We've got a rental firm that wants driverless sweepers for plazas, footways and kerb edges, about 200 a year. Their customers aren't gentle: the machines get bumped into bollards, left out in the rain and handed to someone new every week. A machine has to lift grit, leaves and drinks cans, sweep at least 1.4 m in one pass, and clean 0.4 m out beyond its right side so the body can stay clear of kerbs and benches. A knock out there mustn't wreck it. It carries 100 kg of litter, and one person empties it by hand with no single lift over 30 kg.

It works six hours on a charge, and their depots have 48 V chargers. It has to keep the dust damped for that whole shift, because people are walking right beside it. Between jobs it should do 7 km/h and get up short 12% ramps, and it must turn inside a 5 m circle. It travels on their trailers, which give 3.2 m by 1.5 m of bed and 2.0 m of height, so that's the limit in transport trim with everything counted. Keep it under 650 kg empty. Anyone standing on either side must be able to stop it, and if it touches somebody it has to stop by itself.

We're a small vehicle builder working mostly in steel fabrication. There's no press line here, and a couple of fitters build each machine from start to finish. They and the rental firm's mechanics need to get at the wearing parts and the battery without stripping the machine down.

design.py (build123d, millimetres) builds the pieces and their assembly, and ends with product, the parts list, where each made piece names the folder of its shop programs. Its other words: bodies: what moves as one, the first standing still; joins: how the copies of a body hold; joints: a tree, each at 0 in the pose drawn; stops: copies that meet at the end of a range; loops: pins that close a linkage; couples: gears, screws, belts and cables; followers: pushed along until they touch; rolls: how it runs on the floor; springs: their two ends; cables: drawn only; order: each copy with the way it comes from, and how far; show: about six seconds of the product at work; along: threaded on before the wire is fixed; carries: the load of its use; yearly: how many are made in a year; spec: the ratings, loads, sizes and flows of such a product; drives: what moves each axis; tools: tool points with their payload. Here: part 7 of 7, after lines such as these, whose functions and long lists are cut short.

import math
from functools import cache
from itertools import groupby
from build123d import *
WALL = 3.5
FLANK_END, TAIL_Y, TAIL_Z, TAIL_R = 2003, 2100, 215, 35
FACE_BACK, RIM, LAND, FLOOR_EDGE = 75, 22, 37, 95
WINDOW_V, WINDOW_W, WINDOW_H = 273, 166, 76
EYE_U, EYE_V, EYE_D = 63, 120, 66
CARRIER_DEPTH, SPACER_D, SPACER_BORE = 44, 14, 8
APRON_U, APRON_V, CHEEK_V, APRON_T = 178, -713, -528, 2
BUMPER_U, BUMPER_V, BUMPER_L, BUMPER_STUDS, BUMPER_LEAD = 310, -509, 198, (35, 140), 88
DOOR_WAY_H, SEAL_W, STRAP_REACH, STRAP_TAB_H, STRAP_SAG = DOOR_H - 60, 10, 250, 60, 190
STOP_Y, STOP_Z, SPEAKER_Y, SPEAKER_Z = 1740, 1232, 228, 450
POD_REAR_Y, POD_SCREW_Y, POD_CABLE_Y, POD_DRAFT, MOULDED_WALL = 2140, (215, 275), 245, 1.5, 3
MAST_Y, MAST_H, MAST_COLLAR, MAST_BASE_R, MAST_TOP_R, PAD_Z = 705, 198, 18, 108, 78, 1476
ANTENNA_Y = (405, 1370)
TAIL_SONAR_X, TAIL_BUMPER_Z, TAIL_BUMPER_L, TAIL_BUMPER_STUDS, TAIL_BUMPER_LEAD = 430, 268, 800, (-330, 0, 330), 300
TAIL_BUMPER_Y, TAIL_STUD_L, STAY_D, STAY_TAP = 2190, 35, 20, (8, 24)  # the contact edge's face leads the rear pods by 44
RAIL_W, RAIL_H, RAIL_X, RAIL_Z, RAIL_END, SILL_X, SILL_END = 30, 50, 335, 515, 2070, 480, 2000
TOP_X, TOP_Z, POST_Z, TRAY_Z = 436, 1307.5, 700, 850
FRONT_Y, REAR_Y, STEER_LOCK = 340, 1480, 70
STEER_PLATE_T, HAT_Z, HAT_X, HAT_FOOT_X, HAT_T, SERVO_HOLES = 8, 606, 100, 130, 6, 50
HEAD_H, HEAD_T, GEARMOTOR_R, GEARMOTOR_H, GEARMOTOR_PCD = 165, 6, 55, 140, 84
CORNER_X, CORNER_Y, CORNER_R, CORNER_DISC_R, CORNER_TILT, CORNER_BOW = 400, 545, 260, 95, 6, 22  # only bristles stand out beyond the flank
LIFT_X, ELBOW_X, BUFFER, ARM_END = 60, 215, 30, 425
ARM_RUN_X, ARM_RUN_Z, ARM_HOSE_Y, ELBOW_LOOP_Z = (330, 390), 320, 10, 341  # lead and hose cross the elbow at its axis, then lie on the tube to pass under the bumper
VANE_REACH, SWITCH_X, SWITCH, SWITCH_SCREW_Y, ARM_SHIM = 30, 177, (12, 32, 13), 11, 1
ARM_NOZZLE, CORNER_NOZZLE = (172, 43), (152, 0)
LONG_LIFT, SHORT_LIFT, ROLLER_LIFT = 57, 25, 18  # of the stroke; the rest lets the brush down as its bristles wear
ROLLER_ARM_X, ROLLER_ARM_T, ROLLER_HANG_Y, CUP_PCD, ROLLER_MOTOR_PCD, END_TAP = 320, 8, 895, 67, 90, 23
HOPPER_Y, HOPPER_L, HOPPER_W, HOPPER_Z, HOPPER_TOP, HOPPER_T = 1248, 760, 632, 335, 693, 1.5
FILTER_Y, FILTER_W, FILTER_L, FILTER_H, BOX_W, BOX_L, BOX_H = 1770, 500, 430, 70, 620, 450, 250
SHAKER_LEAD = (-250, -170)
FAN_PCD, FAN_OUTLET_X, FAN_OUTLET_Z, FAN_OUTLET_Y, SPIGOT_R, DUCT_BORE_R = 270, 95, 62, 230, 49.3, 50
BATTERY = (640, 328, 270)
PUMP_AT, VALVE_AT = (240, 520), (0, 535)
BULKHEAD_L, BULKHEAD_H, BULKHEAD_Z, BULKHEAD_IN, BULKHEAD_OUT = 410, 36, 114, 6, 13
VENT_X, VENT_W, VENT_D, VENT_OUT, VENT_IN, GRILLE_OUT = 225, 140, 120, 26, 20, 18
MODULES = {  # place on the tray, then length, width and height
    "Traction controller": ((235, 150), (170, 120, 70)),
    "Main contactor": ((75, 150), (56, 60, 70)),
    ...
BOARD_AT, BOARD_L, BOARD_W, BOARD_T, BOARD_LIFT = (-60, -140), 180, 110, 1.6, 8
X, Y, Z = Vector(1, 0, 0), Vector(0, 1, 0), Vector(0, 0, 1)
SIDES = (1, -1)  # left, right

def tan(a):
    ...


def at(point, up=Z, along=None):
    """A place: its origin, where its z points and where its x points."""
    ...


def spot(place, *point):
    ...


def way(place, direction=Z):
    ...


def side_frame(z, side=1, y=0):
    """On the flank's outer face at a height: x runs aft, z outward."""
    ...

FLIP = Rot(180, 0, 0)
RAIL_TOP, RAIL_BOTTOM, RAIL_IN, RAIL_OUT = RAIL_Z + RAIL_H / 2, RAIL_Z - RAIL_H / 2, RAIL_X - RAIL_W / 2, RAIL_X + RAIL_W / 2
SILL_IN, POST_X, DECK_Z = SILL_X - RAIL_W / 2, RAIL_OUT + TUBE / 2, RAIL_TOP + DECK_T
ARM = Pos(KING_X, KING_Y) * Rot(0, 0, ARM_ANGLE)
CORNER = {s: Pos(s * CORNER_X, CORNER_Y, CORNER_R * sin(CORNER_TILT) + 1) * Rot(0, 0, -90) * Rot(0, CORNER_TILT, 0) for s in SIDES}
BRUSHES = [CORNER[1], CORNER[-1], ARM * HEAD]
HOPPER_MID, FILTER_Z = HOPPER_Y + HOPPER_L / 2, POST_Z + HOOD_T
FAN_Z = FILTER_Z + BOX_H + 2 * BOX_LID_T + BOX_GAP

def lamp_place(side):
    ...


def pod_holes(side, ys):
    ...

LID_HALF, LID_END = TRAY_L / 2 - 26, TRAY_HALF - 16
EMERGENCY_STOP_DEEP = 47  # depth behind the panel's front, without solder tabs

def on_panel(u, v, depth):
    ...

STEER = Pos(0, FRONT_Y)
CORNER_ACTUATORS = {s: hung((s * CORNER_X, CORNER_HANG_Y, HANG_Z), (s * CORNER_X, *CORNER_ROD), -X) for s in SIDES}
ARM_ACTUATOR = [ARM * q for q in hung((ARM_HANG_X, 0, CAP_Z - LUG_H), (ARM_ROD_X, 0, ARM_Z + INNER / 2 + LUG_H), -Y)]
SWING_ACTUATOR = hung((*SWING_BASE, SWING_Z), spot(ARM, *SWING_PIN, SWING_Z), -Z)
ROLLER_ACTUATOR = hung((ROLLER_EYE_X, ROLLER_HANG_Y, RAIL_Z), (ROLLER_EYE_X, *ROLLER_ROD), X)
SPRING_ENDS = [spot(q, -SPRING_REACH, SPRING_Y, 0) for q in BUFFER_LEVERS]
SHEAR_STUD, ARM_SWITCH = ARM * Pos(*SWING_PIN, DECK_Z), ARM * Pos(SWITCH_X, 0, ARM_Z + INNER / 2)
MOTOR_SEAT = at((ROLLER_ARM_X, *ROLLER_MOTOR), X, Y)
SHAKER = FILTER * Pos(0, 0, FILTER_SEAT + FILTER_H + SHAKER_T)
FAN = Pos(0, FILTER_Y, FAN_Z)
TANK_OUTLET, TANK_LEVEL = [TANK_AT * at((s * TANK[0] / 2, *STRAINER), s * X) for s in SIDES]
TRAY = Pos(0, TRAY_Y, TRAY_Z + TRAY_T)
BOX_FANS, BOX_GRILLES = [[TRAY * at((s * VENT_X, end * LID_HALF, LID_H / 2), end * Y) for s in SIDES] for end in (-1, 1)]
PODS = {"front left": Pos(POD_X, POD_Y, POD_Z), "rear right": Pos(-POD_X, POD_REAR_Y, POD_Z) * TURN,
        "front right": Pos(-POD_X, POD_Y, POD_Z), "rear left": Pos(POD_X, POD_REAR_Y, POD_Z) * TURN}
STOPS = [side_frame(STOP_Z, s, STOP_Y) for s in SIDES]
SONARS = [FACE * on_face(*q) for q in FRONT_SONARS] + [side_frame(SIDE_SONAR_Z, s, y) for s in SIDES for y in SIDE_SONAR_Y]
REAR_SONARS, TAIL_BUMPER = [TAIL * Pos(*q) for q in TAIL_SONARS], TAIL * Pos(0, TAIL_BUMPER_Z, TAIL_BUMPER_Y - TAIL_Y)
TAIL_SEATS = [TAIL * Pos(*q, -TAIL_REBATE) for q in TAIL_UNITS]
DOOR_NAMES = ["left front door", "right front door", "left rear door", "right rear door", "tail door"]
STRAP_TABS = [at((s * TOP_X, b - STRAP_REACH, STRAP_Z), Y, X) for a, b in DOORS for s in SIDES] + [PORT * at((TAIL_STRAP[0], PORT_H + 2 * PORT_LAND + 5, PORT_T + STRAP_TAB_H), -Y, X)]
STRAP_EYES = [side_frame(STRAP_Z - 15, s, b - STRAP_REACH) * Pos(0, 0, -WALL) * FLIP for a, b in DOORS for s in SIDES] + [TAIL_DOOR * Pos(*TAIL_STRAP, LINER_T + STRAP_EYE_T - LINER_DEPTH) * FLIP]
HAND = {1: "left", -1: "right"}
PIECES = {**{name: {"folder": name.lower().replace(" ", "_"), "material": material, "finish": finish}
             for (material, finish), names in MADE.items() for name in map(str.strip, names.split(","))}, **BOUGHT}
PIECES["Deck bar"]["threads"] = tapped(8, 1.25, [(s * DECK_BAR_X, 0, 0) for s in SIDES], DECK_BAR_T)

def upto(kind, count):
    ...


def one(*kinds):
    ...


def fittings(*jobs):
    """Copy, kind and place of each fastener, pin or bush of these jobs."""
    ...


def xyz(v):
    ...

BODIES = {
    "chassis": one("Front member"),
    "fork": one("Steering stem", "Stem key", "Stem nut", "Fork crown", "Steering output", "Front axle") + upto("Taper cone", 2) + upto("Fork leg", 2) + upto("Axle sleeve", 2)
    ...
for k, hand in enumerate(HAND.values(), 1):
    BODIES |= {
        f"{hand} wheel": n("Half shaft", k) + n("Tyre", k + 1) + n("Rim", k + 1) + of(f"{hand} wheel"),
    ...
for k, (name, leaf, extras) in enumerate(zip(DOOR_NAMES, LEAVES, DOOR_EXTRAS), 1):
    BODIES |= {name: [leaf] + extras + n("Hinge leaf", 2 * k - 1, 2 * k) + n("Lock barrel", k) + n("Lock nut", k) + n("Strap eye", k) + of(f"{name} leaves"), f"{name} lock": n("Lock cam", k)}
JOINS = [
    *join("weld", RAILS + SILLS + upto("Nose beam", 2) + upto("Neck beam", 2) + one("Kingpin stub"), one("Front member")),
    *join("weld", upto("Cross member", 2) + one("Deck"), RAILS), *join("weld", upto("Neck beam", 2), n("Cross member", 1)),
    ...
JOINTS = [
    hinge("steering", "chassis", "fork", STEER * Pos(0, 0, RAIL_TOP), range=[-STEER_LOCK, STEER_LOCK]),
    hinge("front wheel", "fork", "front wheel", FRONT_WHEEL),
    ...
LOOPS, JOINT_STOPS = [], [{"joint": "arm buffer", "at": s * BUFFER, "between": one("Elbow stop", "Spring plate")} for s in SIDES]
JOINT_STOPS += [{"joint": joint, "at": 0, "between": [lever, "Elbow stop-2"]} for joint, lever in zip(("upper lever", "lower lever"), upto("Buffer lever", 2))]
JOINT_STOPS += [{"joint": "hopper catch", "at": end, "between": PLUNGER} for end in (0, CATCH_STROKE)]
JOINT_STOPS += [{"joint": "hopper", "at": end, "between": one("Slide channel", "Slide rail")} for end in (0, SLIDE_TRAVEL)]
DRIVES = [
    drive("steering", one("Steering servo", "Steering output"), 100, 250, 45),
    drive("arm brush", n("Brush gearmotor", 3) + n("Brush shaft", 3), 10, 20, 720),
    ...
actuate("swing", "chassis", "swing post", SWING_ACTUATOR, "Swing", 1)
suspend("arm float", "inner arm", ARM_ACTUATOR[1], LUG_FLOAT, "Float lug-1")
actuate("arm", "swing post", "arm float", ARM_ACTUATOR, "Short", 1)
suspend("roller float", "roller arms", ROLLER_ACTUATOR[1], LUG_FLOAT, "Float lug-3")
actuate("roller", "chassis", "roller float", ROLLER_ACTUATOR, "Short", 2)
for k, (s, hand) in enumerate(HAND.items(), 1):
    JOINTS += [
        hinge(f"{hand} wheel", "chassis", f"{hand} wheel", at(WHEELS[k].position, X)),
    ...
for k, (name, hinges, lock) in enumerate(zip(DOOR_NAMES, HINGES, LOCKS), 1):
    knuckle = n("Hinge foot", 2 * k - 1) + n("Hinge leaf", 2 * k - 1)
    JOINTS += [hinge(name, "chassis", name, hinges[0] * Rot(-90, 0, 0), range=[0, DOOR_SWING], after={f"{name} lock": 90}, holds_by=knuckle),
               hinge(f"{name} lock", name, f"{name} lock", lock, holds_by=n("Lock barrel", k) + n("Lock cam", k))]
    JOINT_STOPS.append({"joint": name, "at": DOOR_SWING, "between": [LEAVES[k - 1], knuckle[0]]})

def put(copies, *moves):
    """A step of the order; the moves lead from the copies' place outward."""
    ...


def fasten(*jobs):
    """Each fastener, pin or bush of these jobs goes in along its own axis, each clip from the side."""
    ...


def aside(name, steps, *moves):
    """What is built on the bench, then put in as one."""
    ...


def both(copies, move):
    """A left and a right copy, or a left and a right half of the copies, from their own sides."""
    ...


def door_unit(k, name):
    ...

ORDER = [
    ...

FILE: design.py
    *aside("electronics", [put(one("Electronics tray")), put(upto("Box wall", 2), Z * 20), *both(upto("Loom rail", 2), X * 20), put(one("Box flange"), Z * 20),
                           *both(upto("Bulkhead connector", 2), X * 30), *fasten("bulkheads"), put(upto("Filter fan", 2), -Y * 40), put(upto("Outlet grille", 2), Y * 20),
                           *[put([copy], way(place, Z * 35), Z * 200) for copy, kind, place in fittings("vents")],
                           put(one(*MODULES), Z * 200), *fasten("modules", "standoffs"), put(one("Controller board"), Z * 200), *fasten("board"),
                           *aside("electronics lid", [put(one("Electronics lid")), put(one("Box gasket"), -Z * 20)], Z * 30), *fasten("lid")], Z * 40, Y * 12, X * 950), *fasten("tray"),
    put(one("Panel filter", "Filter seal"), Z * 16, Y * 600),
    *aside("shaker", [put(one("Shaker frame")), put(one("Shaker motor", "Shaker weight"), Z * 30), *fasten("shaker")], Z * 18, Y * 600), put(upto("Shaker mount", 4), Z * 20, Y * 500), *fasten("filter"),
    *aside("filter cover", [put(one("Filter cover")), put(one("Cover gasket"), -Y * 20)], Y * 150), *fasten("filter cover"),
    *[step for k, name in enumerate(DOOR_NAMES, 1) for step in door_unit(k, name)],
    *aside("roof", [put(one("Roof")), *fasten("roof rivet nuts")], Z * 200), {"put": one("Brow seal"), "in_place": "poured"}, put(upto("Antenna", 2), Z * 30),
    *aside("mast", [put(one("Mast foot")), put(one("Mast tube"), Z * 20), put(one("Mast grommet"), Z * 210), put(one("Mast head"), Z * 20)], Z * 30), *fasten("mast"),
    put(one("Mast cover"), Z * 210),
    put(one("Lidar base", "Lidar window", "Lidar cap"), Z * 30), *fasten("lidar"),
    *both(upto("Roller hatch", 2), X * 30), *fasten("roof washers"), *aside("roof lid", [put(one("Roof lid")), put(one("Roof gasket"), -Z * 20)], Z * 30), *fasten("hatches"),
    # The pods are shut once the looms are plugged in
    put(upto("Pod lid", 4), Z * 20), put(upto("Pod cap", 4), Z * 20), *fasten("pod lids"),
]


LOOM_Z, ALLEY_X, LOW_Z, HIGH_Z = 965, 402, 565, 1140  # under the lid; beside the tray; over the outriggers; over the tank
FAN_TOP = 2 * FAN_OUTLET_Z + 90
POWER, SAFETY, HOSE, PLUG = "orange rubber", "yellow rubber", "#38b6e8 plastic", "plug"


def run_of(d, corners, finish):
    """A cable through rounded corners; a corner that rides on a moving body is (body, point)."""
    bodies, points = zip(*[(c[0], Vector(c[1])) if isinstance(c, tuple) and len(c) == 2 else ("chassis", Vector(c)) for c in corners])
    legs = [b - a for a, b in zip(points, points[1:])]
    through = [(bodies[0], points[0], legs[0])]
    for k, (before, after) in enumerate(zip(legs, legs[1:]), 1):
        room = min(before.length * (0.9 if k == 1 else 0.47), after.length * (0.9 if k == len(legs) - 1 else 0.47))
        reach = min(room, 6 * d * max(tan(before.get_angle(after) / 2), 0.5))
        through += [(bodies[k], points[k] - before.normalized() * reach, before), (bodies[k], points[k] + after.normalized() * reach, after)]
    through.append((bodies[-1], points[-1], legs[-1]))
    return {"d": d, "finish": finish, "through": [[body, xyz(point), xyz(run.normalized())] for body, point, run in through]}


def lead(d, *corners, finish="black rubber"):
    """A cable's runs: it ends on each side of a bulkhead connector."""
    return [run_of(d, list(run), finish) for gap, run in groupby(corners, lambda corner: corner is PLUG) if not gap]


def socket(name, dx=0, dy=0):
    """A plug on top of a unit in the electronics box."""
    (x, y), (length, width, height) = MODULES.get(name, (BOARD_AT, (BOARD_L, BOARD_W, BOARD_LIFT + BOARD_T)))
    return spot(TRAY, x + dx, y + dy, height)


def rise(point, z=LOOM_Z):
    return Vector(point.X, point.Y, z)


def jumper(d, start, end, finish="black rubber"):
    top = max(start.Z, end.Z, TRAY_Z + 55) + 5 * d
    return lead(d, start, rise(start, top), rise(end, top), end, finish=finish)


def leave(name, dx, dy, side, lane=0):
    """From a unit, through the bulkhead connector, to the alley beside the tray."""
    plug = socket(name, dx, dy)
    top = rise(plug, LOOM_Z + lane / 4)
    inner, outer, alley = [Vector(side * x, top.Y, top.Z) for x in (LID_END - BULKHEAD_IN, LID_END + BULKHEAD_OUT, ALLEY_X + lane)]
    return [plug, top, inner, PLUG, outer, alley]


def enter(place, depth, straight=35, body="chassis"):
    """The last run into the back of a fitting."""
    return [(body, spot(place, 0, 0, -depth - straight)), (body, spot(place, 0, 0, -depth))]


def branch(d, start, end, z=None, **more):
    """Along the alley, at its own height or at z, then across to a fitting."""
    turn, goal = start[-1], end[0][1]
    run = [rise(turn, z)] if z else []
    return lead(d, *start, *run, (turn.X, goal.Y, z or turn.Z), *end, **more)


def on_arm(body, x, y, z):
    return body, spot(ARM, x, y, z)


def to_pod(name, dx, dy, pod, lane):
    """Through the flank and along the pod's arm to the lamp or camera under it."""
    place = PODS[pod]
    side, rear = int(math.copysign(1, place.position.X)), "rear" in pod
    hole = pod_holes(side, [POD_CABLE_Y])[rear]
    start = leave(name, dx, dy, side, lane)
    return lead(4, *start, rise(start[-1], HIGH_Z + 60), (start[-1].X, hole.position.Y, HIGH_Z + 60), spot(hole, 0, 0, -75),
                spot(hole, 0, 0, 22), spot(place, 0, 0, 45), spot(place, 0, 0, 18))


def to_roof(d, dx, dy, y, top):
    """Up beside the tray, between the roof posts and through the roof."""
    start = leave("Autonomy computer", dx, dy, 1)
    return lead(d, *start, rise(start[-1], TOP_Z + 70), (0, y - 70, TOP_Z + 70), (0, y, TOP_Z + 70), (0, y, top))


def actuator_lead(body, place):
    return enter(place * Pos(-45, 0, 14), 0, 40, body)


def check_strap(door, tab, eye):
    """A wire rope that hangs in a loop behind the shut door, and comes taut just before the hinges' stops."""
    start, end = spot(tab, 0, 0, 12), spot(eye, 0, 0, 7.5)
    low = (start.Z + end.Z) / 2 - STRAP_SAG
    return lead(2, tab.position, start, rise(start, low), (door, rise(end, low)), (door, end), finish="stainless steel")


BOX = "Controller board"
# Ties hold the looms to the frame and the head cheek; they and the plugs are left out
LEADS = [
    *[lead(d, *start, (start[-1].X, y, DECK_Z + BATTERY[2] - 50), (BATTERY[0] / 2 + 12, y, DECK_Z + BATTERY[2] - 50), finish=finish) for d, y, start, finish in
      ((11, 805, leave("Fuse box", 0, -25, 1, 10), POWER), (11, 780, leave("Fuse box", 0, -38, 1, 10), "black rubber"), (4, 750, leave("Traction controller", 60, -52, 1), "violet rubber"))],
    *[jumper(10, socket("Fuse box", 20, dy), socket("Main contactor", 10, dy / 2), POWER) for dy in (30, -30)],
    *[jumper(10, socket("Fuse box", 35, dy), socket("Traction controller", -40, dy), finish) for dy, finish in ((46, POWER), (-46, "black rubber"))],
    *[jumper(8, socket("Fuse box", dx, -45), socket(name, -20, 0), POWER) for name, dx in (("Steering driver", 15), ("Roller driver", 0), ("Brush driver", -15))],
    jumper(7, socket("Fuse box", -30, 20), socket("Converter", 40, 0), POWER),
    jumper(10, socket("Converter", -20, 20), socket("Fuse block", -10, 0)),
    *[jumper(6, socket("Fuse block", dx, -10), end) for dx, end in
      ((25, socket(BOX, 68, -18)), (15, socket("Autonomy computer", -30, 0)), (-35, socket("Network unit", -30, 0)), (-25, socket("Safety relay", -30, 0)))],
    *[jumper(5, start, end, "red rubber") for start, end in ((socket("Fuse block", 38, 0), socket("Drive contactor", -12, 0)), (socket("Drive contactor", 12, 0), socket(BOX, 72, 47)))],
    jumper(5, socket("Converter", 70, -30), socket(BOX, 67, 47)),
    *[jumper(5, socket("Safety relay", dx, 10), socket(name, -18, 10), SAFETY) for name, dx in (("Main contactor", 30), ("Drive contactor", 15))],
    jumper(4, socket("Safety relay", 30, -10), socket(BOX, 70, -47), SAFETY),  # signal contact and heartbeat
    jumper(5, socket("Network unit", 30, 0), socket("Autonomy computer", -90, -35)),
    *[lead(4, start, rise(start, LOOM_Z + 25), rise(end[0][1], LOOM_Z + 25), *end) for s, q in zip(SIDES, BOX_FANS) for start, end in [(socket("Fuse block", 28 * s, 12), enter(q * Pos(0, 15), VENT_IN))]],
    *[jumper(4, socket(a, 40, 26), socket(b, 20, -26), "violet rubber") for a, b in zip(("Autonomy computer", BOX, "Brush driver", "Roller driver", "Steering driver"),
                                                                                      (BOX, "Brush driver", "Roller driver", "Steering driver", "Traction controller"))],
    # Traction, steering, roller, fan and shaker
    *[lead(10, *start, rise(start[-1], LOW_Z - 10), (start[-1].X, y, LOW_Z - 10), (start[-1].X, y, 298), (x, y, 298), (x, REAR_Y + 180, 298), finish=POWER)
      for start, x, y in [(leave("Traction controller", 40, 20 - 14 * k, 1, 18 + 11 * k), 160 - 20 * k, 1740 + 12 * k) for k in range(3)]],
    lead(7, *leave("Traction controller", 40, 35, 1, 19), (ALLEY_X + 19, 905, LOW_Z), (ALLEY_X + 19, 1720, LOW_Z), (ALLEY_X + 19, 1720, 222), (325, 1720, 222), (325, REAR_Y + 150, 222), (280, REAR_Y + 150, 222)),
    branch(10, leave("Steering driver", 20, 0, 1, 10), enter(STEER * Pos(0, 0, HAT_Z + HAT_T + 260) * FLIP, 0, LOOM_Z - HAT_Z - HAT_T - 260), finish=POWER),
    *[lead(d, *leave("Roller driver", 20, dy, 1, 48), (ALLEY_X + 53, y, 700), (ALLEY_X + 53, y, RAIL_BOTTOM - 12), (x, y, RAIL_BOTTOM - 12),
           *enter(MOTOR_SEAT * Pos(0, up), 210, 110 - x, "roller arms"), finish=finish) for d, dy, x, y, up, finish in ((14, 26, 0, 912, 0, POWER), (5, 10, 20, 898, 20, "black rubber"))],
    branch(9, leave("Fuse box", -25, 45, -1, 5), enter(FAN * Pos(0, 0, FAN_TOP) * FLIP, 0, 50), FAN_Z + FAN_TOP + 50, finish=POWER),
    branch(4, leave("Brush driver", -40, 26, -1, 10), enter(FAN * Pos(0, 25, FAN_TOP) * FLIP, 0, 50), FAN_Z + FAN_TOP + 50, finish="violet rubber"),
    lead(5, *leave(BOX, 20, 45, -1, 10), (-ALLEY_X - 10, 625, HIGH_Z), (-ALLEY_X - 10, FILTER_Y + SHAKER_LEAD[1], HIGH_Z),
         rise(spot(FAN, *SHAKER_LEAD, 0), HIGH_Z), spot(SHAKER, *SHAKER_LEAD, 40), spot(SHAKER, 0, SHAKER_LEAD[1], 40), spot(SHAKER, 0, -50, 40)),
    # Brushes and push rods
    *[lead(7, *leave("Brush driver", 40 * s, -26, s, 20), (s * (ALLEY_X + 20), 500, LOOM_Z - 150), (s * (ALLEY_X + 20), 500, RAIL_Z), (f"{hand} carrier", spot(CORNER[s], -25, 0, 360)),
           (f"{hand} carrier", spot(CORNER[s], -25, 0, HEAD_H + HEAD_T + GEARMOTOR_H))) for s, hand in HAND.items()],
    lead(7, *leave("Brush driver", -20, 0, -1, -10), (10 - ALLEY_X, 340, LOOM_Z - 5), (10 - ALLEY_X, 340, 450), on_arm("swing post", 70, -55, 420), on_arm("inner arm", 160, -40, 350), on_arm("outer arm", ELBOW_X, 0, ELBOW_LOOP_Z),
         *[on_arm("outer arm", x, 0, ARM_RUN_Z) for x in ARM_RUN_X], ("outer arm", spot(BRUSHES[2], -80, 0, 295)), ("outer arm", spot(BRUSHES[2], -GEARMOTOR_R, 0, 295))),
    *[lead(5, *leave(BOX, 60 * s, 35, s), (s * CORNER_X, 645, 800), *actuator_lead(f"{hand} actuator", CORNER_ACTUATORS[s][0])) for s, hand in HAND.items()],
    lead(5, *leave(BOX, -40, 45, -1, 20), (-ALLEY_X - 20, ROLLER_HANG_Y - 40, 800), *actuator_lead("roller actuator", ROLLER_ACTUATOR[0])),
    lead(5, *leave(BOX, -60, -35, -1), (-ALLEY_X, 545, 720), (-185, 545, 720), *actuator_lead("swing actuator", SWING_ACTUATOR[0])),
    lead(5, *leave(BOX, -40, -45, -1, 10), (-ALLEY_X - 10, 320, LOOM_Z + 5), (-ALLEY_X - 10, 320, 470), on_arm("swing post", 60, -70, 470), *enter(ARM_ACTUATOR[0] * at((-30, 22, 29), -Y), 0, 45, "arm actuator")),
    lead(4, *leave(BOX, -36, -8, -1), (-ALLEY_X, 330, LOOM_Z), (-ALLEY_X, 330, 450), on_arm("swing post", 70, -65, 410), on_arm("inner arm", SWITCH_X, -60, 350),
         *enter(ARM_SWITCH * at((0, 0, SWITCH[2] / 2), Y), SWITCH[1] / 2, 44, "inner arm")),
    # Water
    lead(5, *leave(BOX, 60, -35, 1), (ALLEY_X, 545, 720), (PUMP_AT[0] - 20, PUMP_AT[1], 720), (PUMP_AT[0] - 20, PUMP_AT[1], DECK_Z + 76)),
    lead(4, *leave(BOX, 40, -45, 1, 10), (ALLEY_X + 10, 535, 740), (*VALVE_AT, 740), (*VALVE_AT, DECK_Z + 70)),
    lead(4, *leave(BOX, 30, -24, -1, 45), (-ALLEY_X - 45, TANK_LEVEL.position.Y, LOOM_Z), *enter(TANK_LEVEL * FLIP, 8, 39)),
    lead(10, spot(TANK_OUTLET, 0, 0, 22), spot(TANK_OUTLET, 0, 0, 70), (470, 830, 588), (335, 830, 588), (335, PUMP_AT[1], 588), (PUMP_AT[0] + 50, PUMP_AT[1], 588), finish=HOSE),
    lead(8, (PUMP_AT[0] + 32, PUMP_AT[1], DECK_Z + 80), (PUMP_AT[0] + 32, PUMP_AT[1], 670), (80, 560, 670), (80, VALVE_AT[1], LOW_Z - 3), (20, VALVE_AT[1], LOW_Z - 3), finish=HOSE),
    *[lead(6, (s * 12, VALVE_AT[1] - 20, LOW_Z), (s * 12, 468, LOW_Z), (s * 120, 468, 620), (s * 440, 390, 620), (s * 440, 370, 470),
           *enter(CORNER[s] * Pos(*CORNER_NOZZLE, HEAD_H + HEAD_T) * FLIP, 30, 80, f"{hand} carrier"), finish=HOSE) for s, hand in HAND.items()],
    lead(6, (-20, VALVE_AT[1], LOW_Z), (-130, VALVE_AT[1], LOW_Z), (-160, 380, 600), (-160, 340, 465), on_arm("swing post", 40, 60, 440), on_arm("inner arm", 160, 50, 355),
         on_arm("outer arm", ELBOW_X, ARM_HOSE_Y, ELBOW_LOOP_Z), *[on_arm("outer arm", x, y, ARM_RUN_Z) for x, y in zip(ARM_RUN_X, (ARM_HOSE_Y, 34))],
         on_arm("outer arm", 470, 55, 385), on_arm("outer arm", 580, 65, 345), *enter(BRUSHES[2] * Pos(*ARM_NOZZLE, HEAD_H + HEAD_T) * FLIP, 30, 40, "outer arm"), finish=HOSE),
    # Stop circuit
    *[branch(5, leave("Safety relay", 0, 10 * s, s, -10), [("chassis", spot(q, 0, 0, -130)), ("chassis", spot(q, 0, 0, -EMERGENCY_STOP_DEEP))], HIGH_Z + 20, finish=SAFETY) for s, q in zip(SIDES, STOPS)],
    *[lead(4, *leave("Safety relay", -25, -10 * s, s, 20), (s * (ALLEY_X + 20), 200, LOOM_Z + 10), (s * (ALLEY_X + 20), 75, 600),
           *enter(on_panel(s * (BUMPER_U + BUMPER_LEAD), BUMPER_V, FACE_BACK - APRON_T), 0), finish=SAFETY) for s in SIDES],
    lead(4, *leave("Safety relay", -40, 18, -1, 20), (-ALLEY_X - 20, TAIL_Y - 60, LOOM_Z), (-ALLEY_X - 20, TAIL_Y - 60, TAIL_BUMPER_Z), *enter(TAIL_BUMPER * Pos(TAIL_BUMPER_LEAD, 0), 0, TAIL_BUMPER_Y - TAIL_Y + 60), finish=SAFETY),
    branch(4, leave("Safety relay", 15, 0, -1, 10), enter(TAIL_SEATS[4], 18, 60), HIGH_Z - 10, finish=SAFETY),
    # Door stays
    *[check_strap(*stay) for stay in zip(DOOR_NAMES, STRAP_TABS, STRAP_EYES)],
    # Lamps, sensors and charging
    *[branch(4, leave(BOX, 58, 5 * s - 42, s, 25), enter(q, 24, 48)) for s, q in zip(SIDES, REAR_SONARS)],
    *[branch(5, leave(BOX, 20 * s, -45, s, -10), enter(lamp_place(s), 70, 60)) for s in SIDES],
    *[branch(5, leave("Autonomy computer", 30 * s, -20 * s, s), enter(on_panel(s * EYE_U, EYE_V, CARRIER_DEPTH), 18, 60)) for s in SIDES],
    branch(6, leave("Autonomy computer", 80, -35, 1, 10), enter(on_panel(0, WINDOW_V, CARRIER_DEPTH), 0, 80)),
    *[branch(4, leave(BOX, 0, 10 * s, s, 10), enter(q, 24, 110)) for s, q in zip(SIDES, SONARS)],
    *[branch(4, leave(BOX, 10 * k - 40, 20 + 5 * k, s, 25), enter(q, 24, 48), None if k % 3 < 2 else LOOM_Z - 100) for k, (s, q) in enumerate(zip((1, 1, 1, -1, -1, -1), SONARS[2:]))],
    branch(4, leave("Autonomy computer", 100, 20, 1, 25), enter(side_frame(SPEAKER_Z, 1, SPEAKER_Y), WALL + 30, 40)),
    to_pod("Autonomy computer", 90, 0, "front left", -10), to_pod("Autonomy computer", -60, 0, "rear right", -10), to_pod(BOX, -75, -20, "front right", -10), to_pod(BOX, 75, 20, "rear left", -10),
    to_roof(8, 60, 37, MAST_Y, PAD_Z + MAST_H), to_roof(5, 90, -50, ANTENNA_Y[0], PAD_Z - 18), to_roof(5, 90, 55, ANTENNA_Y[1], PAD_Z - 18),
    *[branch(4, leave(BOX, 50 * s, 5, s, 10), enter(q, 18, 60), HIGH_Z + 40) for s, q in zip((-1, 1), TAIL_SEATS)],
    branch(5, leave("Autonomy computer", 0, 55, 1), enter(TAIL_SEATS[2], 18, 60), HIGH_Z),
    jumper(10, socket("Fuse box", -25, -25), socket("Charge contactor", 14, 8), POWER),
    branch(10, leave("Charge contactor", -14, 8, -1, 15), enter(TAIL_SEATS[3], 18, 70), HIGH_Z - 25, finish=POWER),
    branch(4, leave("Charge contactor", -14, -8, -1, 24), enter(TAIL_SEATS[3] * Pos(0, -7), 18, 60), HIGH_Z - 35),  # pilot pins to the coil
    branch(4, leave("Safety relay", -40, -18, -1), enter(TAIL_SEATS[3] * Pos(0, 7), 18, 55), HIGH_Z - 15, finish=SAFETY),  # plug switch
    jumper(4, socket("Charge contactor", 14, -8), socket(BOX, -38, -16)),
]


def scene(seconds, roll, turns, steering=0, swing=0, lift=0, buffer=0, shaker=0):
    spun = 360 * turns
    return {"seconds": seconds, "move": {
        "roll": roll, "steering": steering, "swing push rod": swing, "arm buffer": buffer, "shaker": shaker, "left brush": -spun, "right brush": spun, "arm brush": spun, "roller": -2 * spun, "fan": 4 * spun,
        "arm push rod": lift * SHORT_LIFT, "roller push rod": lift * ROLLER_LIFT, "left push rod": lift * LONG_LIFT, "right push rod": lift * LONG_LIFT,
        **{f"{name} float.slide": 0 for name in ("arm", "roller", "left", "right")}}}


product = {
    "name": "Driverless pavement sweeper",
    "yearly": 200,

    "pieces": PIECES,
    "bodies": BODIES,
    "joins": JOINS,
    "joints": JOINTS,
    "stops": JOINT_STOPS,
    "loops": LOOPS,
    "couples": [{"follows": "roller motor", "drive": "roller", "between": one("Small pulley", "Large pulley"), "belt": "Roller belt-1"}],
    "followers": [{"joint": joint, "between": [lever, "Elbow stop-1"], "toward": s} for joint, lever, s in zip(("upper lever", "lower lever"), upto("Buffer lever", 2), SIDES)],
    "springs": [{"copy": "Buffer spring-1", "from": ["upper lever", xyz(SPRING_ENDS[0])], "to": ["lower lever", xyz(SPRING_ENDS[1])]}],
    "rolls": {"along": [0, -1, 0], "wheels": [["front wheel", "Tyre-1"], ["left wheel", "Tyre-2"], ["right wheel", "Tyre-3"]]},
    "drives": DRIVES,
    "tools": [{"on": "Hopper tub-1", "at": [0, HOPPER_MID, HOPPER_Z + HOPPER_T], "payload_kg": 100}],
    "carries": [{"on": one("Hopper tub"), "newtons": 1000}, {"on": one("Water tank"), "newtons": 700}],
    # Rails: 48 V from the battery's isolator and the 125 A fuse (25 mm2 cores), through the main contactor and back to the branch fuses: traction controller (100 A; three 16 mm2 phases,
    # and a lead for encoder and brake), steering driver (20 A; servo and encoder), roller driver (30 A; 3 x 6 mm2, and a Hall lead), brush driver (15 A; three motors with Hall sensors)
    # and fan (15 A, own driver). Fused ahead of the contactor: converter (20 A) and, through the charge contactor, the charge socket (30 A, 2 x 4 mm2).
    # 24 V 25 A from the converter, through the fuse block. Drive rail (20 A, 4 mm2 cores, through the drive contactor): the controller board's five H-bridges for the push rods
    # (2.5 A, feedback to its analogue inputs) and, behind 5 A, its switches for pump, valve and shaker. Always on (2 x 1 mm2 each): autonomy computer (7.5 A), safety relay (3 A),
    # two filter fans (2 A) and the board's logic (5 A) with lamps, beacons, level switch, arm switch and a 5 V 3 A converter, of which ten sonars and the processor take 1.1 A.
    # 12 V: network unit (3 A), and on the computer's ports lidar, cameras, antennas and loudspeaker.
    # Two stop buttons, three bumpers and the charge socket's plug switch lie in the safety relay's two closed channels. It drops both contactors, which cuts all fourteen drives and applies the brake,
    # and reads their mirror contacts. It also drops without the board's heartbeat, which beats only while the computer's comes over CAN. Only the reset button on the tail restarts it.
    # So nothing drives while a plug is in. The charger feeds the charge contactor's coil through the pilot pins, so the socket is dead without it; the auxiliary contact tells the board.
    # The arm switch is an input of the board and latches nothing: while the buffer has yielded, the machine slows and swings the arm in.
    # The traction controller limits reversing to 0.2 m/s, from which the machine stops in 25, within the tail edge's overtravel.
    # It also cuts speed as the steering turns, to keep within 1 m/s2 sideways: 0.64 m/s at full lock.
    # On the board each pin-out has a plug of its own: VH 5 for the push rods, VH 2 for pump, valve and shaker, Micro-Fit 2 for the lamps, Micro-Fit 3 for the arm switch,
    # NV 2 for the logic inlet, XA 3 for CAN, XH 4 for the safety relay, XH 3 for the sonars and XH 2 for plain contacts. So no drive can be plugged onto a rail that stays on.
    # CAN is violet, 48 V orange, the stop circuit yellow.
    "cables": [run for runs in LEADS for run in runs],
    "order": ORDER,
    "show": [scene(1.5, 600, 2), scene(1.5, 1000, 4, steering=40, swing=-80), scene(1.5, 1000, 4, steering=-40, swing=-80, lift=-0.95, shaker=2160),
             scene(1.5, 1000, 4, shaker=2160), scene(1, 1400, 6, buffer=20, shaker=2160)],
    "spec": {"grams": 500000, "volts": 48, "run_hours": 6},
}
